**Kick-off memo: vertical take-off cargo drone**

Our parcel customers serve islands and clinics that have no runway. They need a fixed-wing electric drone that takes off and lands vertically. We plan 30 a year.

**Cargo.** 15 kg, crates included, in two lidded Euro crates of 396 x 296 x 248 mm each. One person loads it without tools and without walking between rotors.

**Route.** 40 km one way in under 30 minutes, with two minutes of hover in all. Batteries are charged at both ends. Our chargers fix the supply at 44.4 V.

**Mass and power.** 37 kg ready to load, batteries in, so 52 kg at take-off. Loaded hover should draw 8.7 kW.

**Size.** It is parked assembled in a bay 3.3 m wide, 3.0 m long and 1.2 m high.

**Loads.** 4 g in flight. 3 g on landing, on paving or short grass. It flies in rain.

**Safety**
- Losing one battery must not end a hover.
- If control is lost, it must be stopped and lowered slowly by something that doesn't depend on the flight computer.
- Ground crew must be able to cut the drives by hand from outside every rotor's reach.

**Cost.** The airframe, without batteries, drives and electronics, should cost no more than 9,000 euros at this volume, with at most 20,000 euros of tooling for the whole programme.

Processes and suppliers are open. Where a target can't be met, I want the number and the reason.

# The design

**Six discs, one wing and a 3.3 m bay**

I start from 52 kg, or 510 N. Tilting drives would save motors, but each tilt puts a bearing and an actuator into the path of the hover thrust. I fix the lift rotors and add two tractors for cruise. The price is the drag of stopped rotors.

Hover power sets the disc area. Six rotors of 368 mm radius sweep 2.55 m². Ideal power is 510^1.5 / √(2 × 1.225 × 2.55) = 4.6 kW, and at an assumed 53 % from battery to air that is 8.7 kW. Four rotors of that size would need √1.5 times as much, 10.7 kW. Four with the same total area would be 901 mm across. Each motor would then hold nearly twice the torque, and the front discs would reach 80 mm under the wing or need longer booms. Six it is: two pairs on booms 585 mm from the centre line, and a third pair on pylons at 1115 mm. In plan the closest lift discs pass 35 mm apart. They hang below booms and pylons, so that the wake leaves freely. The lowest blades turn about 450 mm above the ground.

A span of 2980 mm leaves 160 mm beside each tip in the bay. With a mean chord near 325 mm the wing has 0.97 m². I choose 30 m/s, which covers 40 km in 22 minutes.

**A crate taller than the belly is high**

Side by side, the crates need a fuselage some 700 mm wide, which pushes the booms and then the outer rotors outward. In line they fit one 410 mm wide. A belly door fails because the belly stands 230 mm above the ground and a crate is 248 mm tall. The wing covers the roof. So the nose opens: it swings up 88° on two goosenecks under the roof, and a 1.5 mm aluminium tray slides out forward on two rails. A disc spring clamps each arm between nylon washers at 85 mm radius. At a friction of 0.2 the pair holds 2 × 2 × 190 × 0.2 × 0.085 = 13 N·m, against about 6 N·m from the nose.

The batteries lie above the cargo, in a cradle at the front end of a shelf. They are two flat packs of 22 Ah, stacked as far forward as the nose allows, because the tail is heavy. With x counted forward from a point 20 mm ahead of the wing's leading edge, I estimate the loaded centre of gravity at x = -184 and the neutral point near -220, about 11 % of the chord behind it. A flight test must confirm that.

**Skins without laminate**

Carbon shells would be lightest. At 30 a year they need a full set of moulds and many hours of hand lay-up, which the cost aim doesn't allow. I thermoform the large skins in ABS: 1.4 mm for the fuselage, 1.2 mm for the nose, 0.7 mm for the wing. The fuselage splits on the centre line with 2° of draft, so each half leaves a simple tool. Between its roots and tips the wing has 1.4 m² of skin. In 1.2 mm sintered nylon that would weigh 1.4 × 1.2 × 1.01 = 1.7 kg. The 0.7 mm ABS weighs 1.0 kg, plus 0.4 kg of poured foam that keeps it from buckling.

Small double-curved pieces (pods, tail, wing roots and tips) are sintered in PA12, which needs no tools. Frames are laser-cut aluminium, spars and booms are sawn tube, and the cruise motors' mounts are turned. These carry the main loads.

This choice costs mass. I estimate 42.8 kg ready to load and 57.8 kg at take-off. The sums below use 57.5 kg, or 564 N, which is half a percent less.

**From rotor to fuselage**

Each lift motor bolts through a plate to a 20 x 30 x 1.5 boom tube or to an outer pylon's web. At its 153 N peak, the rear motor bends the tube at the nearer pylon bolt by 153 × 0.528 = 81 N·m, about 100 MPa at the holes.

The main spar is a 30 x 30 x 2 tube in 6061-T6. At 4 g the wing bends it by about 470 N·m at the fuselage bolts, after relief from what hangs on the wing. With its bolt holes the bare tube would see 310 MPa and yield at about 240. A second tube bonded inside, 3 mm thick, brings that to 183 MPa. At 1.5 mm it would be 220, and 330 at the 1.5 times the load that aircraft practice asks for, where 6061-T6 breaks at about 290. The tube ends 220 mm from the centre line, where the bending is down to about 360 N·m and the spar alone sees about as much. A root rib beside each pair of bolts takes the booms' torque into both spars.

The legs are 8 mm 7075-T6 plate, cut and rolled. The front pair takes 55 % of a 3 g landing, 465 N a leg. At 336 mm from the edge of its yoke that is 156 N·m on a 50 x 8 section, 293 MPa against about 500. A keel tube joins the yokes, so the skin isn't the beam. Its wall is 1.5 mm and sees 164 MPa at 3 g; one of 1.2 mm would see 200, and break at 1.5 times the load. Wheels in front let it be moved by hand, and skids behind keep it where it stands.

The parachute is a bought ballistic unit for 60 kg, behind the wing. Its bridle runs outside the frames, under covers that peel off, to a clevis on the main spar. The pin at x = -190 lies almost at the centre of gravity, so the aircraft hangs nearly level.

**What the drives must give**

The rotors' common centre is at x = -233, behind the centre of gravity. Front and outer rotors therefore carry 102 N each in a loaded hover, and the rear ones 78 N. At 6.5 N·m for 153 N, 102 N needs 4.3 N·m. The direct-drive motors are rated at 3.7 N·m, so four of them work in their short-time range. Their maker must confirm that they stand this for two minutes.

For cruise I assume a lift-to-drag ratio of 8: 70 N × 30 m/s / 0.75 = 2.8 kW at the shafts. Two tractors at 1.8 N·m and 7,500 rpm give just that. The rudder needs the most of the control surfaces, about 0.9 N·m at 30 m/s and 1.2 at the 35 that the check below asks for. Its servo is rated at 2 N·m, and a link between equal 17 mm arms passes that on one to one.

Each pack has its own socket, 300 A contactor and 200 A fuse, and both feed one pair of copper bars. Every controller has a 60 A fuse. Leads rise through the roof, run between the spars and drop through the pylons. Connectors at the wing root, pylons and tail let each unit come off. The four controllers in the wing sit on hatches with their fins in the airstream.

**Building and opening it**

Frames, rails and keel go together first. The skins close round them, then legs and parachute follow. The wired shelf slides in from the front. The wing is built round its spars, foamed, and held by four M6 bolts under film discs. Booms, tail and rotors come last. Packs leave through the nose after two screws, and the fuses lie under a screwed lid behind the wing, once the bridle's cover is peeled off it.

**Check**

- Cargo: met with both crates about equally full. Under the battery cradle they have 566 - 314.5 - 248 = 3.5 mm to spare. The load's centre must lie within 45 mm of the middle between them. All of it in the rear crate would put the centre of gravity behind the neutral point, so the autopilot has to be set up to check the balance in hover and land if it's off. A test must show that wind can't hide the error.
- Loading by one person: to be tested. Latches, lock pin and tray work by hand from the front. But the rear crate clears the batteries above it only when the tray is about 950 mm out. The tray stops at 980 mm, with 150 mm of its runners still on the rails: a nylon block in each runner meets a screw that is driven into the rail once the tray is in. Its front end has to be carried there, so a stand of adjustable height, which isn't in the model yet, has to be kept with the charger at each end, and set down first.
- Mass: missed, at an estimated 42.8 and 57.8 kg for 37 and 52. Plastic skins are only part of the reason; a list of masses by piece has to show the rest.
- Hover power: missed. 564 N needs about 10.1 kW. Peak thrust is still 918 / 564 = 1.6 times the weight. Do you accept this mass and power, or shall I price carbon shells? They may not save the whole 5.8 kg.
- 44.4 V supply: met, with 12 × 3.7 V in each pack. There is no charging socket, so the packs are taken out to be charged.
- Bay: met, at 2980 wide of 3300, 2660 long of 3000 with turning rotors, and 1049 high of 1200.
- 40 km in 30 minutes: missed. At 30 m/s cruise takes about 1.15 kWh and hover 0.34, of 1.95. At 57.5 kg the wing flies at a lift coefficient of 1.06, so 30 m/s is only about a tenth above the stall. It must fly at 1.3 times the stall, about 35 m/s. Drag rises to about 80 N there, which needs 80 × 35 / 0.75 = 3.7 kW at the shafts, and the tractors give 2.8. Motors and propellers for 1.9 kW each have to be worked out, with leads and fuses to match. The speed also costs some range: cruise then takes about 1.3 kWh. The 0.3 kWh left after hover is used up by a headwind of 7 m/s, as 1.3 × 35 / 28 = 1.6, so I set the limit at a headwind of 4 m/s. Cruise then takes 1.3 × 35 / 31 = 1.47 kWh, which leaves 0.14. That is 7 % of the packs on an assumed drag, so the limit holds only once cruise power has been measured.
- 4 g and 3 g: to be tested, the landing on both paving and short grass. At 1.5 times the load the spar sees 1.5 × 183 = 275 MPa and the keel 1.5 × 164 = 247, where 6061-T6 breaks at about 290. The spar's margin is only a twentieth, on an estimated bending. That has to be worked out again with the final mass, and the inner tube made thicker and longer if the bending has grown, as the bare spar beyond its end sees as much.
- One battery lost: missed at full load. Hover takes about 227 A through a 200 A fuse. At 52 kg it would take 196 A. Each pack needs a 300 A fuse, as at 40 V hover takes 253 A, and a longer seat for it, because fuses of the present size end at 200 A. The minus bar, 25 mm ahead of the fuses' front screws, is in its way, so the bars and their carrier have to be laid out anew. Its leads need a heat test.
- Stopped and lowered: missed near the ground, to be tested higher up. A receiver with its own battery opens both contactors and fires the parachute, which has 2.2 kg in hand. I don't claim control after a lift motor fails; that is a case for the parachute. Near the ground it opens too late, and five rotors can't land the full load: with a front one out, balance in pitch and roll takes 160 N from two of the others, above their 153 N peak. Everyone must stay clear of the landing place until the rotors stop. That doesn't close the gap: the parachute's maker must name its least height, and a faster-opening one has to be found for the metres below. Stronger lift drives wouldn't do, as they depend on the flight computer.
- Stop by hand: met. The button in the tail's flank is about 480 mm outside the nearest disc.
- Rain: to be tested. Seals, potted controllers and drained pods serve it.
- Cost: not costed. Formed skins, sintered small pieces, and cut sheet and tube serve it. Before release the airframe has to be priced against 9,000 euros and its tools against 20,000.

The stronger cruise drives and the 300 A fuses with their seats aren't in the model that follows yet, nor is their mass in the 57.8 kg. It must be added up, as the parachute allows only 2.2 kg more. Both, and your choice on mass and power, must be settled before I release it.

design.py (build123d, millimetres) builds the pieces and their assembly, and ends with product, the parts list, where each made piece names the folder of its shop programs. Its other words: bodies: what moves as one, the first standing still; joins: how the copies of a body hold; joints: a tree, each at 0 in the pose drawn; stops: copies that meet at the end of a range; loops: pins that close a linkage; cables: drawn only; order: each copy with the way it comes from, and how far; show: about six seconds of the product at work; yearly: how many are made in a year; spec: the ratings, loads, sizes and flows of such a product; drives: what moves each axis; tools: tool points with their payload; balances: it walks, flies, swims or balances. Part 1 of 6:

FILE: design.py
"""Lift-plus-cruise cargo drone. X points forward, Y to port, Z up. Shells, frames and spars are drawn on the aircraft's datum."""
import functools
import math
from bisect import bisect
from collections import namedtuple
from itertools import accumulate

from build123d import *


# ---------------------------------------------------------------- outer shape
# Bodies: x, half width, keel, crown, widest line, fullness above, fullness below
HULL = [(677, 0, 382, 382, 382, 2, 2), (655, 44, 336, 430, 383, 2, 2.1), (615, 76, 303, 480, 386, 2.05, 2.3), (555, 108, 279, 538, 394, 2.1, 2.5),
        (475, 139, 260, 594, 406, 2.2, 2.7), (375, 167, 246, 646, 422, 2.3, 2.9), (258, 189, 237, 687, 442, 2.5, 3.1), (120, 202, 231, 711, 460, 2.8, 3.2),
        (10, 205, 230, 716, 468, 3, 3.2), (-140, 205, 230, 700, 470, 3.3, 3.2), (-320, 205, 230, 700, 470, 3.3, 3.2), (-460, 198, 239, 699, 474, 3.1, 3.1),
        (-620, 180, 252, 687, 484, 2.8, 2.9), (-790, 149, 276, 666, 498, 2.6, 2.6), (-950, 114, 319, 645, 514, 2.4, 2.3), (-1060, 89, 359, 631, 524, 2.3, 2.2),
        (-1165, 68, 402, 618, 533, 2.3, 2.2), (-1280, 52, 449, 609, 542, 2.3, 2.2), (-1400, 43, 482, 605, 548, 2.3, 2.3), (-1500, 39, 495, 603, 550, 2.3, 2.4),
        (-1600, 36, 498, 602, 550, 2.3, 2.6), (-1720, 29, 499, 592, 546, 2.3, 2.6), (-1830, 19, 505, 578, 544, 2.2, 2.3), (-1890, 14, 525, 569, 546, 2.1, 2.1),
        (-1944, 11, 533, 560, 546, 2, 2)]
BOOM = [(518, 0, 523, 523, 523, 2, 2), (502, 11, 512, 537, 524, 2, 2), (460, 22, 497, 556, 527, 2.1, 2), (420, 28, 485, 566, 530, 2.2, 1.9), (380, 30, 477, 573, 534, 2.3, 1.9),
        (300, 31, 486, 581, 541, 2.4, 2.1), (240, 31, 502, 584, 545, 2.5, 2.4), (160, 30, 510, 586, 548, 2.5, 2.5), (20, 29, 515, 590, 552, 2.5, 2.6), (-200, 29, 517, 592, 554, 2.5, 2.6),
        (-420, 29, 517, 592, 554, 2.5, 2.6), (-600, 30, 511, 589, 551, 2.5, 2.5), (-690, 31, 493, 586, 546, 2.4, 2.1), (-760, 31, 478, 580, 541, 2.4, 1.9), (-820, 30, 484, 573, 535, 2.3, 2),
        (-890, 23, 499, 557, 528, 2.1, 2.1), (-935, 12, 511, 539, 525, 2, 2), (-950, 0, 525, 525, 525, 2, 2)]
POD = [(-39, 0, 572, 572, 572, 2, 2), (-52, 10, 563, 582, 572, 2, 2), (-90, 20, 551, 594, 573, 2, 2), (-160, 29, 535, 604, 575, 2.1, 2),
       (-240, 32, 527, 608, 576, 2.2, 2), (-320, 27, 537, 602, 575, 2.1, 2), (-385, 18, 553, 590, 573, 2, 2), (-428, 8, 564, 578, 571, 2, 2), (-440, 0, 571, 571, 571, 2, 2)]
NACELLE = [(-9, 40, 676, 756, 716, 2, 2), (-28, 37, 680, 754, 717, 2, 2), (-48, 30, 689, 750, 719, 2, 2), (-72, 20, 703, 745, 724, 2, 2), (-100, 7, 722, 738, 730, 2, 2)]
SPAT = [(60, 0, 11, 11, 11, 2, 2), (50, 10, -1, 23, 11, 2, 2), (28, 16, -9, 32, 11, 2.4, 2.4), (0, 18, -12, 35, 11, 2.8, 2.8), (-35, 16, -8, 33, 12, 2.5, 2.5),
        (-75, 10, -1, 27, 13, 2, 2), (-112, 3, 6, 20, 13, 2, 2)]
SKID_DOME = [(46, 0, 4, 4, 4, 2, 2), (38, 8, -2, 11, 4, 2, 2), (20, 13, -8, 20, 4, 2.4, 2), (0, 14, -9, 22, 4, 2.6, 2), (-20, 13, -8, 20, 4, 2.4, 2), (-38, 8, -2, 11, 4, 2, 2), (-46, 0, 4, 4, 4, 2, 2)]
BLISTER = [(84, 0, 9, 9, 9, 2, 2), (78, 4.5, 2, 16, 9, 2.2, 2.2), (66, 7, 0, 23, 12, 3, 3), (50, 7.5, 0, 24, 14, 3.5, 3.5), (0, 7.5, 0, 24, 14, 3.5, 3.5)]
# Motor bulges: height over the rim, half length, half width
BOOM_BULGE = [(0, 49, 48.5), (12, 52, 49), (24, 61, 48.5), (36, 74, 46.5), (48, 86, 41.5), (60, 93, 35), (72, 95, 28.5), (84, 94, 22)]
POD_BULGE = [(0, 49, 48.5), (12, 52, 49), (24, 62, 49), (36, 77, 47.5), (48, 92, 43.5), (60, 100, 35.5), (72, 98, 25), (84, 88, 15), (94, 78, 8)]
# Aerofoils: station, leading edge, trailing edge, thickness, rise of the chord, extra depth below
WING_NOSE, WING_TAIL, WING_THICK, WING_SWEEP, WING_THINNING = -20, -385, 47, 98, 13
ROOT_Y, TIP_Y = 290, 1345
WING_ROOT = [(0, 12, -440, 47, 0, 44), (60, 8, -432, 47, 0, 44), (110, -6, -412, 47, 0, 36), (145, -15, -395, 47, 0, 15), (190, -19, -387, 47, 0, 3),
             (240, WING_NOSE, WING_TAIL, WING_THICK, 0, 0), (ROOT_Y, WING_NOSE, WING_TAIL, WING_THICK, 0, 0)]
WING_TIP = [(TIP_Y, WING_NOSE - WING_SWEEP, WING_TAIL, WING_THICK - WING_THINNING, 0), (1385, -136, -385, 31, 0), (1420, -176, -386, 25, 2), (1450, -236, -388, 18, 6),
            (1474, -306, -391, 11, 12), (1490, -372, -396, 3, 18)]
FIN = [(550, -1608, -1936, 34, 0), (610, -1612, -1934, 31, 0), (700, -1617, -1929, 29, 0), (800, -1625, -1922, 26, 0), (890, -1643, -1914, 23, 0), (950, -1668, -1909, 20, 0),
       (995, -1705, -1904, 16, 0), (1028, -1752, -1901, 11, 0), (1043, -1810, -1899, 7, 0), (1049, -1865, -1898, 3, 0)]
TAILPLANE = [(0, -1595, -1838, 25, 0), (120, -1603, -1838, 25, 0), (240, -1622, -1837, 24, 0), (340, -1655, -1836, 19, 0), (405, -1700, -1835, 13, 0), (440, -1750, -1834, 8, 0),
             (456, -1800, -1833, 3, 0)]
TAIL_KEEL = [(485, -1604, -1830, 34, 0), (540, -1598, -1850, 40, 0)]
BOOM_PYLON = [(566, 58, -445, 40, 0), (582, 38, -416, 45, 0), (596, 15, -394, 41, 0), (614, 3, -380, 37, 0), (650, -8, -361, 35, 0), (690, -21, -349, 34, 0), (720, -31, -346, 34, 0)]
POD_PYLON = [(576, -68, -392, 44, 0), (595, -83, -375, 45, 0), (612, -90, -365, 39, 0), (635, -96, -355, 35, 0), (672, -106, -343, 34, 0), (695, -103, -345, 35, 0), (715, -98, -352, 38, 0)]
WING_Z, INCIDENCE, CAMBER, WING_EDGE, TAIL_EDGE = 713, 2, 0.22, 2.4, 1.4
BOOM_Y, POD_Y, TRACTOR_Y, TRACTOR_Z, TAILPLANE_Z = 585, 1115, 385, 716, 489
FRONT_X, REAR_X, OUTER_X, BOOM_RIM, POD_RIM = 340, -800, -240, 472, 524

# ---------------------------------------------------------------- shells
HULL_WALL, NOSE_WALL, WING_SKIN, TAIL_SKIN, CONE_WALL, COWL_WALL, WALL = 1.4, 1.2, 0.7, 1.0, 1.6, 2.4, 1.2
HULL_DRAFT = 2  # along the centre seam
BOND, SEAT, SPLIT = 0.15, 0.08, 0.09  # glue line in a lap, round a frame, and each half's share of a butt seam
SEAM_X, SEAM_Z, SEAM_LEAN, SEAM_R, SEAM_GAP, CHIN_Z = 25, 716, 20.5, 25, 0.8, 293
CONE_X, TAIL_X, SPIGOT = -1000, -1585, 12
BOOM_JOINTS = (75, -465)  # cross seams that fit the booms into the printer
Hatch = namedtuple("Hatch", "x long deep top lean", defaults=(0,))
CHUTE_HATCH, SERVICE_HATCH, BELLY_HATCH = Hatch(-752, 166, 15, True), Hatch(-546, 196, 20, True, 35), Hatch(-893, 100, 7, False)
NOTCH_R, RIM_LAP, RIM_THICK, RIM_LIP, LID_SEAT = 10.5, (9, 14), 2, (3, 16), (0.6, 2.8)  # a rim's laps under skin and lid; depths of a screw's head and of its insert
CAMERA_X, CAMERA_D, CAMERA_LONG, ANTENNA_X, ANTENNA_LONG, LIDAR_X = 616, 15, 18, -914, 140, -872
LID_SEAL = (0.55, 1)  # how far the foam stands over its rim when free, and the depth of its rebate
CHIN_BLISTER, CONE_SCREW = (355, 26, 8), (CONE_X + 6, 382)  # x, across and proud; x and height
# Straps under the centre seam: from, to, and whether at the crown
SEAM_STRAP = (24, 1)
SEAM_STRAPS = {"Keel strap": (570, -828, False), "Roof strap": (16, -436, True), "Rear roof strap": (-840, -983, True)}
NOSE_STRAPS = {"Brow strap": (594, 46), "Nose tip strap": (680, 630)}
TAIL_PLUG, TAIL_SOCKET_WALL, TAIL_PLAY = 40, 3.4, 0.15
STOP_AT, STOP_WELL, STOP_THREAD, STOP_PANEL = (-1450, -22, 520), 32, 16, 3  # in the tail cone's starboard flank, 480 from the nearest rotor's disc

# ---------------------------------------------------------------- frames, rails and tray
FRAME, THIN_FRAME, FRAME_WIDE = 3, 2, 16
CHIN_FRAME_X, MID_HOOP_X, TAIL_FRAME_X, HOOP_WIDE, HOOP_FOOT = 455, 400, -987, 12, 345
RAIL_Y, RAIL_Z, RAIL_HIGH, RAIL_FLANGE, RAIL_WALL, RAIL_ENDS = 70, 297, 14, 15, 1.5, (-665, 500)
RAIL_SCREW_X, RAIL_SCREW_Y = 16, 61
RAIL_LIP, GLIDE, GLIDE_LEG, GUIDE_LONG = 12, 0.5, 9.5, 30  # the rail's top flange, the plastic that is clipped over it, and the nose ahead of it
RUNNER_WALL, RUNNER_PLAY, RUNNER_RIVET_XS, RUNNER_RIVET_Y = 1.4, (0.7, 0.5), (400, -590), 65  # play to each side and upward; the rivets set the gauge
KEEL, KEEL_PIN, KEEL_PIN_Y = (20, 40, 1.5), (6, 28), 5.2
TRAY_Z, TRAY_THICK, TRAY_TRAVEL, RUNNER_ENDS = 313, 1.5, 1200, (-630, 480)
TRAY_OUT, TRAY_STOP, TRAY_STOP_Z, RAIL_STOP_X = 980, (30, 12.2, 5.4), 302, 490  # how far it runs out, until a block in each runner meets a screw's head on the rail
TRAY_STOP_X, RUNNER_SIDE = RAIL_STOP_X - 3.3 - TRAY_OUT - TRAY_STOP[0] / 2, RAIL_LIP + GLIDE + RUNNER_PLAY[0]
TRAY_PLAN = [(572, 34), (515, 80), (430, 108), (292, 116), (235, 150), (-525, 150), (-600, 122), (-653, 62)]
HANDLE_X, HANDLE_WIDE, HANDLE_HIGH, LOCK_X, LOCK_Y, LOCK_D = 505, 90, 34, 300, 77.5, 4
CRATE, CRATE_XS, STRAP_XS, STRAP_WIDE, STRAP_Y, LONG_STRAP_XS = (396, 296, 248), (40, -360), (105, -60, -400), 25, 141, (232, -552)
SHELF_Z, SHELF_THICK, SHELF_WIDE, SHELF_LIP, SHELF_ENDS, SHELF_BAR, SHELF_ROOF = 585, 1.2, 196, 18, (-662, 76), 12, 668
SHELF_WINDOW_XS, CRADLE_WINDOW_XS, WINDOW_Y, WINDOW_WIDE, WINDOW_R = (-425, -290, -210, -110, 0), (134, 226, 318), 48.5, 70, 14
CRADLE_Z, CRADLE_DEEP, CRADLE_ENDS, CRADLE_STEP = 566, 60, (-150, 392), 82  # its floor begins ahead of the door frame and lies just over the crates
CRADLE_RIVET_XS, CRADLE_RIVET_Z, CRADLE_RIVET_D, CRADLE_VENT_XS, CRADLE_VENT_D = (-140, -40, 60), 595.5, 3, (140, 185, 230), 30
DECK_Z, DECK_THICK, DECK_WIDE, DECK_FLANGE, DECK_TAB, DECK_HOLE = 428.5, 1.5, 138, 22, (18, 3), (-950, 25, 26)  # a channel, for 1 kN of recoil

# ---------------------------------------------------------------- parachute
CHUTE_X, CHUTE_D, CHUTE_HIGH, CHUTE_PCD, CHUTE_FOOT = CHUTE_HATCH.x, 140, 216, 160, 3
CHUTE_FINGER = (24, 15, 1.5)  # width, length and slit: four of them let the lid go at about 40 N
BRIDLE, BRIDLE_COVER, BRIDLE_ENDS = (20, 1.5), (32, 27, 2.9), (-698, -174)  # the webbing; its cover's foot, top and height
CLEVIS, CLEVIS_PIN, CLEVIS_BOLT = (30, 28, 4), (8, 20), 5.5  # channel, length and wall; the pin and its distance from the spar
BRIDLE_JOINT = -442  # between the fuselage's cover and the wing's

# ---------------------------------------------------------------- nose hinge and latches
HINGE_X, HINGE_Z, NOSE_OPEN = -35, 686, 88  # two goosenecks under the roof
CHEEK_Y, CHEEK_THICK, ARM_Y, ARM_THICK, BUSH = 101, 3, 105, 4, (8, 12, 4.2)
GOOSENECK, FRICTION_R, FRICTION_ANGLE, ARM_BEAM = (74, 96), 85, -30, [(50, 688, 0), (240, 653, 17), (400, 580, 12)]  # the beam: x, top, depth
CHEEK_TABS, ARM_WINDOW, ARM_TAB = ((671, 681), (-106, -94)), (-90, -33), (570, 578)
GASKET, DOOR_GAP = 4, 2.6
LATCH_X, LATCH_Z, LATCH_D, LATCH_Y, LATCH_FLOOR, LATCH_REACH, LATCH_ANGLE, LATCH_TURN = 336, 316, 30, 130, 13, 35, 225, 90
LATCH_STEM, LATCH_SQUARE, CATCH_PIN = 11, 7.6, (5, 24, 4)  # the pin's diameter and length, and how far it reaches past the hook
SWITCH_AT = (-135, -128)

# ---------------------------------------------------------------- undercarriage
LEG_THICK, LEG_TOP, LEG_ROOT_WIDE, LEG_FOOT_WIDE, LEG_FLAT, LEG_LAND = 8, 287, 50, 34, 42, 10
Leg = namedtuple("Leg", "x start radius angle knee foot bolts slot")
FRONT_LEG, REAR_LEG = Leg(180, 72, 335, 67, 85, 17, (40, 64), (266, 279)), Leg(-628, 48, 310, 66, 110, 7, (16, 40), (270, 285))
YOKE = (50, 150, 10)
WHEEL_D, WHEEL_WIDE, AXLE_D, AXLE_COLLAR, SPAT_SEAT, SPAT_SCREW = 56, 16, 8, 12, 16, 14
SKID, SOLE, SKID_SCREW = (160, 46, 3), 2, (8, 14)

# ---------------------------------------------------------------- wing and booms
Spar = namedtuple("Spar", "x wide high wall reach")
MAIN_SPAR, REAR_SPAR, SPAR_Z = Spar(-155, 30, 30, 2, 1135), Spar(-285, 15, 15, 1, 1372), 702
DOUBLER = Spar(MAIN_SPAR.x, 26, 26, 3, 220)  # its tube, before the faces are skimmed by a glue line
WING_BOLT_Y, SPACER_D, SPACER_HIGH, SLEEVE_D, ACCESS_D, LUG = 60, 12, 10, 9, 9.5, (20, 34, 22)
RIB_YS, RIB_THICK, DUCT = (335, 535, 620, 800, 1090, 1230), 3, (-226, 714, 76, 18)
ROOT_RIB_Y, ROOT_RIB_THICK, ROOT_RIB_RIMS, RELIEF_D = 102, 5, (6, 10), 3  # its rim round the rear and the main spar
LOOM_X, LOOM_Y, LOOM_D, DROP_X, DROP_D = -232, 22, 25, -222, 22  # cable holes in the roof and over the pylons
WING_PLUG, WING_PLUG_AT, PYLON_PLUG, TAIL_LEAD_PLUG = (40, 20, 56), (44, 705), (36, 20, 36), (20, 10, 34)  # wide, high and long when mated
WELL_D, WELL_COVER = 11.5, (18, 0.3)  # over the wing's and the pylons' bolts
BOOM_TUBE, BOOM_TUBE_Z, BOOM_TUBE_ENDS, BOOM_BOLT_XS = (20, 30, 1.5), 522, (-860, 400), (-168, -272)
WEB_THICK, WEB_BARS, WEB_DIP, WEB_BOSS, RIVET_NUT = 10, (8, 7), 34, (16, 22), (7, 8, 11)  # the bars of the boom's and the outer web; the nut's body, head and length
VENT, VENT_PITCH, VENT_AHEAD, POD_VENT_X = (40, 4), 7, 42, -372  # air inlets under the pods
PITOT_Y, PITOT_OUT, PITOT_IN, COVER_DEEP = 1388, 18, 25, 13
TIP_LIGHT = [(-288, 1438), (-222, 1462), (-356, 1502), (-366, 1477)]

# ---------------------------------------------------------------- drives
Motor = namedtuple("Motor", "d high base_d base_pcd slots bearing shaft spigot")
LIFT_MOTOR, CRUISE_MOTOR = Motor(88, 50, 76, 45, 24, 24, 15, 10), Motor(77, 30, 72, 36, 18, 21, 12, 8)
LIFT_TURNS, LIFT_PARKED, TRACTOR_PARKED = (1, -1, -1, 1, 1, -1), (-6, 0, 0, 22, 17, 3), (39, 135)
HUB_PCD, PLATE_THICK, PLATE_D, PLATE_EAR, PLATE_ARM, MOTOR_PROUD = 23, 4, 58, 51, (88, 26), 4
# Blades: radius, chord, pitch angle, thickness
LIFT_BLADE = [(12, 24, 4, 8), (40, 34, 17, 6.5), (75, 56, 19, 5.5), (115, 66, 15, 5), (185, 58, 11, 4), (260, 45, 8, 3), (335, 30, 6.5, 2), (368, 15, 6, 1.2)]
CRUISE_BLADE = [(8, 14, 20, 8), (40, 20, 42, 6), (75, 33, 36, 4.5), (110, 35, 27, 3.6), (150, 28, 21, 2.6), (185, 18, 17, 1.8), (203, 9, 16, 1.1)]
LIFT_HUB, CRUISE_HUB, CLAMP = (40, 12), (32, 20), (32, 3)
CUP_D, CUP_BORE, CUP_REAR, CUP_WEB, CUP_FRONT, FIREWALL_THICK = 84, 78, -8, (9, 12), 20, 8
BACKPLATE = (80, 76, 2, 8)  # diameter, register, floor, depth
SPINNER = [(2, 40), (28, 38.5), (60, 31), (82, 21), (95, 12)]
NACELLE_WEB_WIDE, NACELLE_WEB_THICK, NACELLE_BOLT_Y, NACELLE_NOTCH = 30, 12, 10, (44, 26)
ESC, ESC_SCREW, ESC_XS, ESC_YS = (70, 30, 18), 40, (185, -640), (465, 1000)
ESC_X, ESC_HATCH, ESC_FRAME, ESC_HATCH_SCREW = -192, (118, 42, 1), (132, 56, 4), 53  # under the wing
ESC_FINS = (60, 26, 7, 11)  # the heat sink that stands through a hatch, and its number of fins

# ---------------------------------------------------------------- control surfaces
Control = namedtuple("Control", "hinge rise start end link lug travel")
AILERON, ELEVATOR, RUDDER = Control(-310, -4.2, 632, 1080, 930, 856, (-22, 28)), Control(-1770, 0, 24, 395, 240, 170, (-25, 25)), Control(-1828, 0, 590, 1000, 712, 800, (-25, 25))
END_GAP, COVE_GAP, LIP, WIRE_D = 1.2, 0.7, 0.58, 2
SERVO_X, ARM, SERVO_CASE, SERVO_LUGS, SERVO_HATCH = 50, 17, (41, 76, -36, -6, 15), ((58, -40.5), (80.5, -21)), (36, 86, -46, 10)
LINK, FORK = (8, 7), (3.4, 11)
HINGE_BEARING, HORN_BEARING, BEARING_PLAY, LUG_GAP = (3.5, 4), (4.5, 3), 0.03, 3.4  # across and long; 0.3 degrees of play at a surface in all
FIN_SPAR, JOINER, TAIL_DUCT_X = (-1700, 12, 480, 900), (-1668, 10, 300), -1716  # the spar goes on down into the tailplane
TAIL_SCREW_X, TAIL_SCREW_ZS, BEACON = -1574, (576, 526), (-1767, 1040)

# ---------------------------------------------------------------- electrics
PACK, PACK_REARS = (288, 189, 46), (83, -20)  # one on the other, each as far forward as the nose allows: they balance the tail
PACK_PLAY, PACK_LIP = (0.25, 0.5), (8, 3)  # at each end and on top; the reach and thickness of the lips over the upper pack
GATE_X, GATE_SCREW_Y, GATE_WIDE, GATE_THICK, GATE_ARM, GATE_BAR = 383, 40, 110, 5, 14, (12, 6)
SOCKET, SOCKET_HIGH, SOCKET_WALL, SOCKET_PLAY, SOCKET_LEAD_IN, STUD_MARGIN = (34, 16), 31, (8, 60), 0.3, 3, 7
MINUS_BAR_X, FUSE_X, PLUS_BAR_X, TERMINAL_PITCH, BAR = -472, -497, -527, 15, (14, 3)  # under the service lid
MINUS_HIGH, PLUS_HIGH, COVER_HIGH, CARRIER_WIDE, FOOT, TERMINAL_INSERT = 12, 22, 36, 182, 3, (6.4, 8, 9.5, 1)  # the insert's body and head
CARRIER_STUDS, COVER_POSTS = [(x, y) for x in (PLUS_BAR_X, FUSE_X) for y in (-86, 86)], [(-512, -87), (-512, 87)]
STOP_STUDS, CONTACTOR_X, CONTACTOR_Y, CONTACTOR, CONTACTOR_FOOT, CONTACTOR_STUD = [(x, y) for x in (-55, 55) for y in (-40, 40)], -360, 56, (38, 44, 36), 30, 11
Terminal = namedtuple("Terminal", "hole wide thick barrel long")
RING, LUG_M5, LUG_M6, FUSED_RING = Terminal(5.3, 9.5, 0.9, 5.6, 22), Terminal(5.3, 12, 1.5, 9.5, 30), Terminal(6.4, 12, 1.5, 9.5, 30), Terminal(6.4, 10, 0.9, 7, 34)
BOARD, BOARD_AT, BOARD_HOLES, STANDOFF = (140, 90, 1.6), (-583, -24), [(u, v) for u in (-65, 65) for v in (-40, 40)], 8  # it lies across the shelf
BOARD_PORTS = {"port supply": (53, -38), "port coil": (42, -38), "port wing": (24, -38), "precharge": (6, -38), "starboard wing": (-12, -38), "starboard coil": (-30, -38), "starboard supply": (-42, -38),
               "master switch": (-63, -18), "stop button": (-42, 39), "termination": (-26, 39), "tail": (25, 39), "autopilot A": (64, -13), "autopilot B": (64, 13)}
AUTOPILOT, AUTOPILOT_AT, AUTOPILOT_SOCKETS, PAD, SOCKET_PITCH = (95, 48, 30), (-586, 71), 8, 6, 11
MODEM, TERMINATOR, RADIO_X, RADIO_Y, GNSS, GNSS_ZS = (80, 44, 20), (60, 40, 16), -872, 26, (30, 30, 10), (619, 645)
RESERVE, RESERVE_AT = (56, 30, 15), (-950, -35)  # the termination receiver's own battery

SHELF_TOP = SHELF_Z + SHELF_THICK
CRADLE_TOP, CRADLE_WIDE = CRADLE_Z + SHELF_THICK, SHELF_WIDE - 2 * (SHELF_THICK + BOND)
WEB_TOP = SPAR_Z - SPACER_HIGH
DECK_TOP = DECK_Z + DECK_THICK
KEEL_Z = LEG_TOP + YOKE[2] / 2 + KEEL_PIN[0] / 2 + KEEL[2] - KEEL[1]  # its top wall lies on the yokes' pins
CHORD_PLANE = Pos(WING_NOSE, 0, WING_Z) * Rot(0, -INCIDENCE, 0) * Pos(-WING_NOSE, 0, 0)
DOOR = Plane((SEAM_X, 0, SEAM_Z), x_dir=(0, 1, 0), z_dir=(math.cos(math.radians(SEAM_LEAN)), 0, math.sin(math.radians(SEAM_LEAN))))
X, Y, Z = Vector(1, 0, 0), Vector(0, 1, 0), Vector(0, 0, 1)
SIDES = (1, -1)  # port, starboard
FLIP = Rot(180, 0, 0)
CUT, KEEP = Mode.SUBTRACT, Mode.INTERSECT
ON_BASE = (Align.CENTER, Align.CENTER, Align.MIN)
UNDER_BASE = (Align.CENTER, Align.CENTER, Align.MAX)
TAP_DRILL = {3: 2.5, 4: 3.3, 5: 4.2, 6: 5}
CLEAR = {3: 3.4, 4: 4.5, 5: 5.5, 6: 6.6}
CLINCH = {4: (5.4, 7.9), 5: (6.4, 8.7)}  # shank and body of a self-clinching nut


# ================================================================ curves and lofts
def spaced(first, last, steps):
    return [first + (last - first) * k / steps for k in range(steps + 1)]


def polar(radius, angle):
    return radius * math.cos(math.radians(angle)), radius * math.sin(math.radians(angle))


def circle_of(pcd, count=4, first=45):
    return [polar(pcd / 2, first + 360 * k / count) for k in range(count)]


def blend(knots, rows, at):
    """The row at a place between the given ones, on curves that never overshoot them."""
    k = min(max(bisect(knots, at) - 1, 0), len(knots) - 2)
    rate = lambda i: [(b - a) / (knots[i + 1] - knots[i]) for a, b in zip(rows[i], rows[i + 1])]
    slope = lambda i: [2 * p * q / (p + q) if p * q > 0 else 0 for p, q in zip(rate(max(i - 1, 0)), rate(min(i, len(knots) - 2)))]
    h = knots[k + 1] - knots[k]
    t = (at - knots[k]) / h
    return [(1 + 2 * t) * (1 - t) ** 2 * a + t * (1 - t) ** 2 * h * p + t * t * (3 - 2 * t) * b + t * t * (t - 1) * h * q
            for a, b, p, q in zip(rows[k], rows[k + 1], slope(k), slope(k + 1))]


def along(rows, x):
    """A measure of length that runs faster toward a round end."""
    front = math.sqrt(max(rows[0][0] - x, 0)) if rows[0][1] == 0 else -x
    return front - (math.sqrt(max(x - rows[-1][0], 0)) if rows[-1][1] == 0 else 0)


def row_at(rows, x, wall=0.0, square=False):
    """The section of a body at x, taken in by wall. With square, it moves along the body as the skin's normal does."""
    knots = [along(rows, r[0]) for r in rows]
    ahead, here, behind = (blend(knots, [r[1:] for r in rows], along(rows, x + d)) for d in (0.02, 0, -0.02))
    slopes = [way * (a - b) / 0.04 for a, b, way in zip(ahead, behind, (1, -1, 1))]
    shift = wall * math.sin(math.atan(slopes[0])) * square
    return (x + shift, *(v + way * (s * shift - wall * math.hypot(1, s)) for v, s, way in zip(here, slopes, (1, -1, 1))), *here[3:])


def outline(row, draft=0.0, count=16):
    """Points (y, z) on the port half of a section, at even steps from keel to crown."""
    _, half, low, high, mid, above, below = row
    fine = []
    for k in range(401):
        n, rise = (below, low - mid) if k < 200 else (above, high - mid)
        y = half * math.sin(math.pi * k / 400) ** (2 / n) if k < 400 else 0
        fine.append((y, mid + (rise - math.copysign(y * math.tan(math.radians(draft)), rise)) * (abs(math.cos(math.pi * k / 400)) ** (2 / n) if k != 200 else 0)))
    run = [0, *accumulate(math.dist(a, b) for a, b in zip(fine, fine[1:]))]
    spots = [(bisect(run, s) - 1, s) for s in spaced(0, run[-1], count)[1:-1]]
    return [fine[0], *(tuple(a + (b - a) * (s - run[i]) / (run[i + 1] - run[i]) for a, b in zip(fine[i], fine[i + 1])) for i, s in spots), fine[-1]]


def section(row, draft=0.0, count=16):
    points, lean, edges = outline(row, draft, count), math.radians(draft), []
    for side in SIDES:
        ways = [Vector(0, way * side * math.cos(lean), math.sin(lean)) * math.dist(*points[:2]) for way in (1, -1)]
        edges.append(Edge.make_spline([Vector(row[0], side * y, z) for y, z in points], ways, parameters=list(range(count + 1)), scale=False))
    return Wire(edges)


def body(rows, front=None, rear=None, wall=0.0, steps=24, draft=0.0, count=10):
    """A smooth solid through the rows from front to rear; with wall, the room inside it."""
    front = rows[0][0] - 0.3 - abs(wall) if front is None else front
    rear = rows[-1][0] + 0.3 + abs(wall) if rear is None else rear
    fine = [front + (rear - front) * (1 - math.cos(t)) / 2 for t in spaced(0, math.pi, 200)]
    halves = [row_at(rows, x)[1] for x in fine]
    run = [0, *accumulate(math.hypot(b - a, 2.5 * (v - u)) for a, b, u, v in zip(fine, fine[1:], halves, halves[1:]))]
    places = [blend(run, [[x] for x in fine], s)[0] for s in spaced(0, run[-1], steps)]
    return Solid.make_loft([section(row_at(rows, x, wall, square=rows[0][1] == 0), draft, count) for x in places])


def sleeve(rows, front, rear, wall, draft=0.0, count=10):
    """A short, straight-sided length of a body."""
    return Solid.make_loft([section(row_at(rows, x, wall), draft, count) for x in (front, rear)], ruled=True)


def foil_row(rows, station):
    return blend([r[0] for r in rows], [r[1:] for r in rows], station)


def set_back(row, inset):
    """The same aerofoil with its nose further aft, which keeps the wall thick behind a swept leading edge."""
    return [row[0] - inset, *row[1:]]


def wing_row(y):
    out = (y - ROOT_Y) / (TIP_Y - ROOT_Y)
    return [WING_NOSE - WING_SWEEP * out ** 2, WING_TAIL, WING_THICK - WING_THINNING * out ** 3, 0]


def foil_point(row, u, side, camber=0.0, edge=TAIL_EDGE, wall=0.0):
    """(x, height) on the upper (1) or lower (-1) face of a NACA four-digit section, u of the chord from its nose."""
    nose, tail, thick, rise, sag = (*row, 0)[:5]

    def face(u):
        half = 5 * (0.2969 * math.sqrt(u) - 0.126 * u - 0.3516 * u ** 2 + 0.2843 * u ** 3 - 0.1036 * u ** 4)
        line = camber * u * (1 - u) * (4 * (1 - u) + 1.6)
        return nose + (tail - nose) * u, rise + thick * (side * half + line) + side * edge * u / 2 - sag * half * (side < 0)

    (x, h), a, b = face(u), face(max(u - 1e-5, 0)), face(u + 1e-5)
    length = math.dist(a, b)
    return (x - wall, h) if u == 0 else (x - side * wall * (b[1] - a[1]) / length, h + side * wall * (b[0] - a[0]) / length)


def foil(row, place, camber=0.0, edge=TAIL_EDGE, wall=0.0, end=1.0, count=12):
    """A closed aerofoil; place turns (x, height) into a point. With wall it is the room inside, which stops at end of the chord."""
    us = [end * t * t for t in spaced(0, 1, count)]
    points = [place(*foil_point(row, u, side, camber, edge, wall)) for side, run in ((1, us[::-1]), (-1, us[1:])) for u in run]
    return Wire([Edge.make_spline(points, parameters=list(range(len(points)))), Edge.make_line(points[-1], points[0])])


def upright(rows, stations, wall=0.0, end=1.0):
    """A pylon: aerofoils stacked along Z."""
    return Solid.make_loft([foil(set_back(foil_row(rows, z), 1.5 * wall), lambda x, h: Vector(x, h, z), wall=wall, end=end, count=9) for z in stations])


def panel(row_of, stations, wall=0.0, end=lambda row: 1.0, camber=0.0, edge=TAIL_EDGE):
    """A flying surface in its own chord plane: aerofoils stacked along Y."""
    return Solid.make_loft([foil(row_of(y), lambda x, h: Vector(x, y, h), camber, edge, wall, end(row_of(y))) for y in stations])


def wing(row_of, stations, wall=0.0, end=1.0):
    """A length of the wing on the aircraft's datum."""
    return panel(row_of, stations, wall, lambda row: end, CAMBER, WING_EDGE).transform_shape(Matrix(CHORD_PLANE.wrapped.Transformation()))


def bulge(rows, x, rim, wall=0.0):
    rows = [(rim + z - wall * (k in (0, len(rows) - 1)), a - 1.3 * wall, b - 1.1 * wall) for k, (z, a, b) in enumerate(rows)]
    return Solid.make_loft([Wire([Edge.make_ellipse(a, b, Plane((x, 0, z))).rotate(Axis((x, 0, 0), Z), 180)]) for z, a, b in rows])


# ================================================================ plain features
def block(x0, x1, y0, y1, z0, z1):
    return Solid.make_box(abs(x1 - x0), abs(y1 - y0), abs(z1 - z0), Plane((min(x0, x1), min(y0, y1), min(z0, z1))))


def rod(at, way, d, length):
    return Solid.make_cylinder(d / 2, length, Plane(at, z_dir=way))


def prism(sketch, plane, start, end):
    """A sketch laid on a plane and drawn out along its normal."""
    return [Solid.extrude(plane.offset(start) * face, plane.z_dir * (end - start)) for face in sketch.faces()]


def patch(u0, u1, v0, v1):
    return Face(Wire.make_polygon([(u0, v0), (u1, v0), (u1, v1), (u0, v1)] if (u1 - u0) * (v1 - v0) > 0 else [(u0, v0), (u0, v1), (u1, v1), (u1, v0)]))


def eased(sketch, radius):
    """The faces of a sketch with their sharp corners rounded."""
    faces = []
    for face in sketch.faces():
        ways = lambda v: [e % (0 if (e @ 0 - Vector(v)).length < 1e-4 else 1) for e in face.edges() if min((e @ t - Vector(v)).length for t in (0, 1)) < 1e-4]
        faces.append(face.fillet_2d(radius, [v for v in face.vertices() if len(w := ways(v)) == 2 and abs(w[0].dot(w[1])) < 0.95]))
    return faces


# A drilled hole. With thread, d is the tap and thread its length; a blind one runs on to depth and ends in the drill's point.
Bore = namedtuple("Bore", "at way d depth thread sink", defaults=(0, 0))


def bores(holes):
    cutters = []
    for at, way, d, depth, thread, sink in holes:
        core = TAP_DRILL[d] if thread else d
        mouth = [(sink / 2, -1), (sink / 2, 0), (d / 2, (sink - d) / 2)] if sink else [(d / 2, -1)]
        step = [(d / 2, thread), (core / 2, thread)] if 0 < thread < depth else []
        r = core / 2 if step else d / 2
        profile = Face(Wire.make_polygon([(u, 0, v) for u, v in [(0, -1), *mouth, *step, (r, depth), (0, depth + 0.6 * r)]]))
        cutters.append(Plane(at, z_dir=way) * Solid.revolve(profile, 360, Axis.Z))
    return cutters


def make_connector(wide, high, long, part):
    """One half of a latching connector along Z, mated: 0 is the socket, 1 the plug. Its contacts are left off"""
    with BuildPart() as half:
        with Locations((0, 0, part * long / 2)):
            Box(wide - 2 * part, high - 2 * part, long / 2, align=ON_BASE)
        fillet(half.edges().filter_by(Axis.Z), high / 8)
        if part:
            with Locations((0, high / 2 - 1, long / 2)):
                Box(wide / 4, 2, long / 4, align=ON_BASE)  # the latch, which also keys it
    return half.part


def plate(sketch, thick, holes=()):
    """A flat piece: its outline drawn out to the plate's thickness, then drilled."""
    with BuildPart() as part:
        extrude(sketch, thick, dir=Z)
        if holes:
            add(bores(holes), mode=CUT)
    return part.part


def handed(shape, side):
    return shape if side > 0 else shape.mirror(Plane.XZ)


def aim(at, way):
    """The place of a screw whose head faces that way."""
    return Plane(at, z_dir=way).location


def station(x):
    """The plane of a frame: u to port, v up."""
    return Plane((x, 0, 0), x_dir=Y, z_dir=X)


# ================================================================ fuselage and nose
@functools.cache
def hull(wall=0.0):
    return body(HULL, HULL[0][0] - 0.3, CONE_X - 40, wall=wall, steps=45, draft=HULL_DRAFT, count=16)


def hull_half_width(x, z, wall=0.0):
    points = outline(row_at(HULL, x, wall), HULL_DRAFT, 64)
    return blend([p[1] for p in points], [p[:1] for p in points], z)[0] if points[0][1] < z < points[-1][1] else 0


def centre_line(x, top):
    """A point of the keel or the crown, and the way out of the skin there."""
    z, ahead = (row_at(HULL, x + d)[3 if top else 2] for d in (0, 1))
    return Vector(x, 0, z), Vector(z - ahead, 0, 1).normalized() * (1 if top else -1)


def on_skin(x, y, top):
    """The same for a point beside the centre line."""
    def height(x, y):
        run = outline(row_at(HULL, x), HULL_DRAFT, 64)[::-1 if top else 1][:24]
        return blend([p[0] for p in run], [p[1:] for p in run], abs(y))[0]

    z = height(x, y)
    return Vector(x, y, z), Vector(z - height(x + 1, y), height(x, y - 0.5) - height(x, y + 0.5), 1).normalized() * (1 if top else -1)


def on_flank(x, z, side):
    """The same for a point on the side."""
    y, ahead, above = (hull_half_width(x + u, z + v) for u, v in ((0, 0), (0.5, 0), (0, 0.5)))
    return Vector(x, side * y, z), Vector(y - ahead, side * 0.5, y - above).normalized()


def door_point(v, depth):
    """(x, z) of a point so far up the door's plane, and so far ahead of it."""
    return (p := DOOR.from_local_coords((0, v, depth))).X, p.Z


def on_door(z, depth=0.0):
    """How far up the door's plane that height lies."""
    return (z - SEAM_Z - depth * DOOR.z_dir.Z) / DOOR.y_dir.Z


def nose_outline(way):
    """Side view of all that lies ahead of the fuselage's edge (-1) or of the nose's edge (1)."""
    gap, chin = way * SEAM_GAP / 2, CHIN_Z + way * SEAM_GAP / 2
    top, corner = door_point(60, gap), door_point(on_door(chin, gap), gap)
    with BuildSketch() as sketch:
        Polygon(top, corner, (760, chin), (760, top[1]), align=None)
        fillet(sketch.vertices().sort_by_distance((*corner, 0))[0], SEAM_R - gap)
    return sketch.sketch


def notch_outline(hatch, less=0.0):
    """Side view of an opening that is cut across the crown or the keel."""
    at, out = centre_line(hatch.x, hatch.top)
    half = lambda v: hatch.long / 2 - less + v * math.tan(math.radians(hatch.lean))  # leaning ends let the cutter reach the seam
    with BuildSketch() as sketch:
        with Locations(Location((at.X, at.Z), math.degrees(math.atan2(-out.X, out.Z)))):
            Polygon(*[(s * half(v), v) for s, v in ((-1, less - hatch.deep), (1, less - hatch.deep), (1, 60), (-1, 60))], align=None)
        fillet(sketch.vertices(), NOTCH_R - less)
    return sketch.sketch


def hatch_plane(hatch):
    at, out = centre_line(hatch.x, hatch.top)
    return Plane(at, x_dir=Y.cross(out), z_dir=out)


def hatch_room(hatch, longer, wider):
    """The opening as seen from outside, grown at each end and side, and drawn out through the skin."""
    plane, half = hatch_plane(hatch), hatch.long / 2
    edge = [(u * (half + longer) / half, hull_half_width(p.X, p.Z) + wider) for u in spaced(-half, half, 2) for p in [plane.from_local_coords((u, 0, -hatch.deep))]]
    other = [(u, -v) for u, v in edge[::-1]]
    plan = Wire([Edge.make_three_point_arc(*other), Edge.make_line(other[-1], edge[0]), Edge.make_three_point_arc(*edge), Edge.make_line(edge[-1], other[0])])
    return prism(Compound(eased(Face(plan), 6)), plane, -hatch.deep - 30, 10)


def leg_slot_outline(leg):
    with BuildSketch() as sketch:
        with Locations((leg.x, sum(leg.slot) / 2)):
            RectangleRounded(LEG_ROOT_WIDE + 4, leg.slot[1] - leg.slot[0], 4.2)
    return sketch.sketch


def side_openings():
    return [nose_outline(-1), *map(notch_outline, (SERVICE_HATCH, CHUTE_HATCH, BELLY_HATCH))]


def side_holes(side):
    roof = lambda x, y, d: Bore((x, side * y, 704), -Z, d, 14)
    keel = lambda leg, y: Bore((leg.x, side * y, row_at(HULL, leg.x)[2] - 3), Z, 12, 20)
    at, out = on_flank(*CONE_SCREW, side)
    return [*(roof(spar.x, WING_BOLT_Y, SPACER_D + 0.4) for spar in (MAIN_SPAR, REAR_SPAR)), roof(LOOM_X, LOOM_Y, LOOM_D), Bore(at + out, -out, 2.5, 5),
            *(keel(leg, y) for leg in (FRONT_LEG, REAR_LEG) for y in leg.bolts)]


@functools.cache
def port_side():
    with BuildPart() as part:
        add(hull())
        add(block(CONE_X + SPLIT, 700, SPLIT, 300, 200, 760), mode=KEEP)
        add(hull(HULL_WALL), mode=CUT)
        for sketch in (*side_openings(), leg_slot_outline(FRONT_LEG), leg_slot_outline(REAR_LEG)):
            add(prism(sketch, Plane.XZ, -300, 10), mode=CUT)
        add(bores(side_holes(1)), mode=CUT)
    return part.part


def make_fuselage_side(side):
    return handed(port_side(), side)


def latch_hole_outline():
    with BuildSketch() as sketch:
        with Locations((LATCH_X, LATCH_Z)):
            Circle(LATCH_D / 2)
    return sketch.sketch


def camera_hole():
    at, out = centre_line(CAMERA_X, True)
    return [Bore(at + out * 2, -out, CAMERA_D, 8)]


@functools.cache
def port_nose():
    with BuildPart() as part:
        add(hull())
        add(block(0, 700, SPLIT, 300, 200, 760), mode=KEEP)
        add(hull(NOSE_WALL), mode=CUT)
        add(prism(nose_outline(1), Plane.XZ, -300, 10), mode=KEEP)
        add(prism(latch_hole_outline(), Plane.XZ, -300, -100) + bores(camera_hole()), mode=CUT)
    return part.part


def make_nose_half(side):
    return handed(port_nose(), side)


def make_camera_mount():
    at, out = centre_line(CAMERA_X, True)
    with BuildPart() as part:
        add(rod(at - out * (CAMERA_LONG - 3), out, CAMERA_D + 7, CAMERA_LONG))
        add(hull(NOSE_WALL + BOND), mode=KEEP)
        add(rod(at - out * CAMERA_LONG, out, CAMERA_D - 0.1, 2 * CAMERA_LONG), mode=CUT)
    return part.part


def seam_strap(wall, room):
    """A strip of the skin's plastic, bent to it and solvent-cemented under both halves: it lines their edges up and laps the seam."""
    with BuildPart() as part:
        add(room)
        add(hull(wall + BOND), mode=KEEP)
        add(hull(wall + BOND + SEAM_STRAP[1]), mode=CUT)
        add(bores([hole for side in SIDES for hole in side_holes(side)]), mode=CUT)
    return part.part


def make_seam_strap(name):
    half = SEAM_STRAP[0] / 2
    if name in NOSE_STRAPS:
        front, rear = NOSE_STRAPS[name]
        return seam_strap(NOSE_WALL, block(front, rear, -half, half, 300 if front > CAMERA_X else 480, 760))
    front, rear, top = SEAM_STRAPS[name]
    return seam_strap(HULL_WALL, block(front, rear, -half, half, 480, 760 if top else 200))


def make_chin_blister():
    x, d, proud = CHIN_BLISTER
    at, out = centre_line(x, False)
    with BuildPart() as part:
        with BuildSketch(Plane(at, x_dir=Y, z_dir=Y.cross(out))):
            with BuildLine():
                dome = ThreePointArc((0, proud), (0.3 * d, 0.66 * proud), (0.55 * d, -2))
                Polyline(dome @ 1, (0, -2), dome @ 0)
            make_face()
        revolve(axis=Axis(at, out))
        add(hull(-BOND), mode=CUT)
    return part.part


def lid_screws(hatch):
    """Where each screw of a lid passes the outside of the skin, and the way out there."""
    return [on_skin(hatch_plane(hatch).from_local_coords((u * (hatch.long - RIM_LAP[1] - hatch.lean / 5) / 2, 0, 0)).X, s * 2.2 * hatch.deep, hatch.top) for u in SIDES for s in SIDES]


def lid(hatch, screwed=True):
    """The piece of skin that fills an opening; its side edges are blunted."""
    head, foot = LID_SEAT
    with BuildPart() as part:
        add(prism(notch_outline(hatch, 0.3), Plane.XZ, -180, 180))
        add(hatch_room(hatch, 10, -2.5), mode=KEEP)
        add(hull(), mode=KEEP)
        add(hull(HULL_WALL), mode=CUT)
        for at, out in lid_screws(hatch) if screwed else ():
            add(rod(at - out * foot, out, 8.4, foot - head - 0.2))
            add([rod(at - out * head, out, 6.5, 3), rod(at, -out, CLEAR[3], 5)], mode=CUT)
    return part.part

def seal_room(hatch, less=0.0):
    """The band between an opening's edge and its rim's lip, clear of the screws."""
    with BuildPart() as band:
        add(hatch_room(hatch, -2 - less, -2 - less))
        add(hatch_room(hatch, less - RIM_LAP[1] - 0.5 * (not less), less - RIM_LAP[1] - 0.5 * (not less)), mode=CUT)
        add([rod(at - out * 8, out, 7.4 + 4 * less, 12) for at, out in lid_screws(hatch)], mode=CUT)
    return band.part


def make_lid_seal():
    with BuildPart() as part:
        add(seal_room(SERVICE_HATCH, 0.3))
        add(hull(HULL_WALL + BOND - LID_SEAL[0]), mode=KEEP)
        add(hull(HULL_WALL + BOND + LID_SEAL[1] - 0.05), mode=CUT)
    return part.part


def make_rim(hatch):
    """Bonded under the skin round an opening, with a lip that stiffens it; the lid is screwed onto it. The one on the crown has a rebate for its seal."""
    (outer, inner), (thick, deep) = RIM_LAP, RIM_LIP
    with BuildPart() as part:
        add(hatch_room(hatch, outer, outer))
        add(hatch_room(hatch, -inner, -inner), mode=CUT)
        add(hull(HULL_WALL + BOND), mode=KEEP)
        with BuildPart(mode=CUT):
            add(hatch_room(hatch, outer + 2, outer + 2))
            add(hatch_room(hatch, thick - inner, thick - inner), mode=CUT)
            add(hull(HULL_WALL + BOND + RIM_THICK), mode=KEEP)
        add(body(HULL, hatch.x + hatch.long, hatch.x - hatch.long, wall=deep, steps=6, draft=HULL_DRAFT), mode=CUT)
        if hatch.top:
            with BuildPart(mode=CUT):
                add(seal_room(hatch))
                add(hull(HULL_WALL + BOND + LID_SEAL[1]), mode=CUT)
        for at, out in lid_screws(hatch):
            seat = at - out * LID_SEAT[1]
            add(rod(seat, -out, 10.4, 6))
            add([rod(seat, out, 9.6, 3), rod(seat, -out, 4, 7)], mode=CUT)
    return part.part


def make_service_lid():
    return lid(SERVICE_HATCH)


def make_parachute_lid():
    """Its skirt is a loose guide in the canister; beads on four slit fingers hold it. The bridle leaves by the notch in front, where a finger lifts it."""
    top, r, (wide, long, slit) = DECK_TOP + CHUTE_HIGH, CHUTE_D / 2 - 2.2, CHUTE_FINGER
    section, axis = Plane((CHUTE_X, 0, top), x_dir=X, z_dir=-Y), Axis((CHUTE_X, 0, 0), Z)
    fingers = [Pos(CHUTE_X, 0, top - 8) * Rot(0, 0, angle) for angle in (45, 135, 225, 315)]
    with BuildPart() as part:
        add(lid(CHUTE_HATCH, screwed=False))
        with BuildPart():
            with BuildSketch(section):
                add(patch(r - WALL, r, -8, 50))
            revolve(axis=axis)
            add(hull(HULL_WALL / 2), mode=KEEP)
            add([finger * block(r - 6, r + 2, s * wide / 2, s * (wide / 2 + slit), -1, long) for finger in fingers for s in SIDES], mode=CUT)
        with BuildPart():
            with BuildSketch(section):
                Polygon((r - 0.5, -7), (r, -7), (r + 0.7, -5.5), (r + 0.7, -5), (r, -4.3), (r - 0.5, -4.3), align=None)
            revolve(axis=axis)
            with BuildPart(mode=KEEP):
                add([finger * block(r - 6, r + 2, 1 - wide / 2, wide / 2 - 1, 0, long) for finger in fingers])
        add(block(CHUTE_X + r - 7, CHUTE_X + 100, -BRIDLE[0] / 2 - 1, BRIDLE[0] / 2 + 1, top - 10, 720), mode=CUT)
    return part.part


def belly_seat(x):
    """The level of the sensor panel's flat seats, outside and inside."""
    keel = row_at(HULL, x)[2]
    return keel - 3, keel + BELLY_HATCH.deep + 6


def make_belly_panel():
    (low, high), seat = belly_seat(ANTENNA_X), belly_seat(LIDAR_X)[1]
    with BuildPart() as part:
        add(block(LIDAR_X - 12, LIDAR_X + 12, -20, 20, seat - 30, seat))
        add(hull(HULL_WALL / 2), mode=KEEP)
        add([lid(BELLY_HATCH), rod((ANTENNA_X, 0, low), Z, 15, high - low)])
        add([rod((ANTENNA_X, 0, low), Z, CLEAR[6], high - low), rod((LIDAR_X, 0, seat), -Z, 18.4, 30), *(rod((LIDAR_X, s * 16, seat), -Z, 1.7, 6) for s in SIDES)], mode=CUT)
    return part.part


def tail_screws():
    """Where each screw's head bears on the tail cone, and the way that it faces."""
    places = []
    for side in SIDES:
        for z in TAIL_SCREW_ZS:
            y, above = (hull_half_width(TAIL_SCREW_X, z + d) for d in (0, 0.5))
            out = Vector(0, side * 0.5, y - above).normalized()
            places.append((Vector(TAIL_SCREW_X, side * y, z) - out, out))
    return places


def tail_plug(wall, start, end, lead=0.0):
    """The section at the tail's joint, taken in by wall and drawn out along X; lead is the chamfer of its front end."""
    at = lambda x, less: section(row_at(HULL, TAIL_X, wall + less), HULL_DRAFT, 12).moved(Pos(x, 0, 0))
    return Solid.make_loft([at(start, 0), at(end - lead, 0), *([at(end, lead)] if lead else [])], ruled=True)


def make_tail_cone():
    lap, stop = HULL_WALL + BOND, Vector(STOP_AT)
    with BuildPart() as part:
        add(body(HULL, CONE_X - SPLIT, TAIL_X + SPLIT, steps=16, draft=HULL_DRAFT, count=12))
        add(sleeve(HULL, CONE_X + SPIGOT, CONE_X - 3, lap + 0.1, HULL_DRAFT, 12))
        with BuildPart(mode=CUT):
            add(body(HULL, CONE_X - 2, TAIL_X + TAIL_PLUG + 2, wall=CONE_WALL, steps=16, draft=HULL_DRAFT, count=12))
            add([block(x, x + 1.5, -120, 120, 300, 660) for x in (-1160, -1340)] + [rod(stop + Y * STOP_PANEL, -Y, STOP_WELL + 3, 30)], mode=CUT)
        add([sleeve(HULL, x + 4, x - 3, 10, count=12) for x in (-1160, -1340)], mode=CUT)  # ring ribs
        add(sleeve(HULL, CONE_X + SPIGOT + 1, CONE_X - 6, lap + 2, HULL_DRAFT, 12), mode=CUT)
        add(tail_plug(TAIL_SOCKET_WALL, -1, TAIL_PLUG + 4), mode=CUT)
        add([rod(stop, -Y, STOP_WELL, 30), rod(stop, Y, STOP_THREAD + 0.3, STOP_PANEL + 1)], mode=CUT)
        for side in SIDES:
            at, out = on_flank(*CONE_SCREW, side)
            add(rod(at - out * (lap + 1), -out, 6, 4))
            add(rod(at, -out, 1.7, 8), mode=CUT)
        for at, out in tail_screws():
            add([rod(at, out, 8.2, 4), rod(at + out, -out, CLEAR[4], 6)], mode=CUT)
    return part.part


# ---------------------------------------------------------------- frames
def hull_outline(plane, thick, wall):
    """The largest outline of a plate on that plane that keeps wall from the outside of the skin."""
    def point(k, depth):
        face = plane.offset(depth)
        x = face.origin.X
        for _ in range(1 if abs(plane.z_dir.Z) < 1e-6 else 5):
            y, z = outline(row_at(HULL, x, wall), HULL_DRAFT, 24)[k]
            x = face.origin.X - (z - face.origin.Z) * plane.z_dir.Z / plane.z_dir.X
        return plane.to_local_coords(Vector(x, y, z)) - Z * depth

    middle = (point(0, 0) + point(24, 0)) / 2
    port = [min((point(k, 0), point(k, thick)), key=lambda p: (p - middle).length) for k in range(25)]
    ring = [Vector(p.X, p.Y) for p in port] + [Vector(-p.X, p.Y) for p in port[-2::-1]]
    return Face(Wire([Edge.make_three_point_arc(*ring[k:k + 3]) for k in range(0, 48, 2)]))


def windows(plane, thick, margin, fields, radius=5):
    """Openings in a frame: what lies within the fields and keeps margin from the skin."""
    room = hull_outline(plane, thick, margin)
    return [face for field in fields for face in eased(Compound((room & field).faces()), radius)]


def rail_ways(top):
    """The cut-outs that the rails slide through, with the runners' room beside them."""
    fit, inner, low = 0.15, RAIL_Y - RAIL_FLANGE, RAIL_Z - 0.15
    return [Face(Wire.make_polygon([(s * y, z) for y, z in [(inner - fit, low), (RAIL_Y + 20, low), (RAIL_Y + 20, top), (RAIL_Y - RAIL_WALL - 2.5, top), (RAIL_Y - RAIL_WALL - 2.5, low + 5),
                                                             (RAIL_Y - RAIL_WALL - fit, low + 5), (RAIL_Y - RAIL_WALL - fit, RAIL_Z + RAIL_WALL + fit), (inner - fit, RAIL_Z + RAIL_WALL + fit)][::s]])) for s in SIDES]


FLOOR_TOP = RAIL_Z + RAIL_HIGH - 2
MAIN_FRAMES = [spar.x - LUG[0] / 2 - FRAME for spar in (MAIN_SPAR, REAR_SPAR)]
FLOOR_FRAME_X, REAR_FRAME_X = FRONT_LEG.x + YOKE[0] / 2, REAR_LEG.x - YOKE[0] / 2 - THIN_FRAME
LUG_SCREWS = [(s * WING_BOLT_Y + d, WEB_TOP - LUG[2] / 2 - 2) for s in SIDES for d in (-10.5, 10.5)]
YOKE_SCREWS = [(s * 28, LEG_TOP + YOKE[2] / 2) for s in SIDES]
DECK_TABS = [(s * (DECK_WIDE - DECK_THICK) / 2, DECK_Z - DECK_FLANGE + DECK_TAB[0] / 2) for s in SIDES]
DECK_BEAM = (DECK_Z - DECK_FLANGE - 8, DECK_Z + 5)  # the frames' crossbars


def shelf_way(low, high, top):
    """The window that the shelf slides through; its steps hold the shelf's lips down."""
    w = SHELF_WIDE / 2
    half = [(w + 0.3, low), (w + 0.3, high + 0.3), (w - 1.5, high + 0.3), (w - 1.5, top)]
    return Face(Wire.make_polygon(half + [(-u, v) for u, v in half[::-1]]))


def tab_slots(y, thick, ends):
    return [patch(s * (y - 0.15), s * (y + thick + 0.15), ends[0] - 0.15, ends[1] + 0.15) for s in SIDES]


def strap_notches(plane, thick, wall, ends):
    """Where the seam's strap passes a frame, at the keel (False) and at the crown (True)."""
    half, room = SEAM_STRAP[0] / 2 + 0.5, hull_outline(plane, thick, wall + BOND + SEAM_STRAP[1] + SEAT)
    return [face for top in ends for face in (patch(-half, half, 480, 760 if top else 200) - room).faces()]


def make_main_frame():
    plane, keel = station(MAIN_FRAMES[0]), KEEL[0] / 2 + 0.15
    with BuildSketch() as sketch:
        add(hull_outline(plane, FRAME, HULL_WALL + SEAT))
        add(windows(plane, FRAME, FRAME_WIDE, [patch(-250, 250, FLOOR_TOP, SHELF_Z - SHELF_BAR), *(patch(s * 22, s * 66, 240, 283) for s in SIDES),
                                               *(patch(s * 114, s * 250, SHELF_Z, 720) for s in SIDES), *(patch(s * 80, s * 250, 200, 284) for s in SIDES)]), mode=CUT)
        add([*rail_ways(FLOOR_TOP + 5), shelf_way(SHELF_Z, SHELF_Z + SHELF_LIP, SHELF_ROOF), patch(-keel, keel, KEEL_Z - 0.15, KEEL_Z + KEEL[1] + 0.15)], mode=CUT)
        with Locations(LUG_SCREWS):
            Circle(CLEAR[4] / 2, mode=CUT)
        add(tab_slots(CHEEK_Y, CHEEK_THICK, CHEEK_TABS[0]) + strap_notches(plane, FRAME, HULL_WALL, (False, True)), mode=CUT)
    return plate(sketch.sketch, FRAME)


KEEL_ENDS = (REAR_LEG.x + YOKE[0] / 2 + 0.2, FRONT_LEG.x - YOKE[0] / 2 - 0.2)
KEEL_HOLES = [Bore((sum(MAIN_FRAMES) / 2 + s * (110 + 45 * k), -KEEL[0] / 2, KEEL_Z + KEEL[1] / 2), Y, 22, KEEL[0] + 1) for s in SIDES for k in range(6)]


def make_keel():
    """From yoke to yoke through both main frames, so that a landing doesn't go through the skin: 265 N m at 3 g, 164 MPa."""
    w, h, wall = KEEL
    with BuildPart() as part:
        with BuildSketch(station(KEEL_ENDS[0])):
            with Locations((0, KEEL_Z + h / 2)):
                Rectangle(w, h)
                Rectangle(w - 2 * wall, h - 2 * wall, mode=CUT)
        extrude(amount=KEEL_ENDS[1] - KEEL_ENDS[0])
        add(bores(KEEL_HOLES), mode=CUT)
    return part.part


def make_rear_frame():
    plane = station(REAR_FRAME_X)
    with BuildSketch() as sketch:
        add(hull_outline(plane, THIN_FRAME, HULL_WALL + SEAT))
        add(windows(plane, THIN_FRAME, FRAME_WIDE, [patch(-250, 250, TRAY_Z + 18, DECK_BEAM[0]), patch(-250, 250, DECK_BEAM[1], SHELF_Z - 18),
                                                    *(patch(s * 108, s * 250, SHELF_Z, 720) for s in SIDES)]), mode=CUT)
        add([*rail_ways(RAIL_Z + RAIL_HIGH + 1), shelf_way(SHELF_Z, SHELF_Z + SHELF_LIP, 642), *strap_notches(plane, THIN_FRAME, HULL_WALL, [False])], mode=CUT)
        with Locations(YOKE_SCREWS):
            Circle(CLEAR[4] / 2, mode=CUT)
        with Locations(DECK_TABS):
            Rectangle(DECK_THICK + 0.5, DECK_TAB[0] + 0.3, mode=CUT)
    return plate(sketch.sketch, THIN_FRAME)


def make_tail_frame():
    plane = station(TAIL_FRAME_X)
    with BuildSketch() as sketch:
        add(hull_outline(plane, THIN_FRAME, HULL_WALL + SEAT))
        add(windows(plane, THIN_FRAME, 15, [patch(-250, 250, 200, DECK_BEAM[0]), patch(-250, 250, DECK_BEAM[1], 700)]), mode=CUT)
        with Locations(DECK_TABS):
            Rectangle(DECK_THICK + 0.5, DECK_TAB[0] + 0.3, mode=CUT)
    return plate(sketch.sketch, THIN_FRAME)
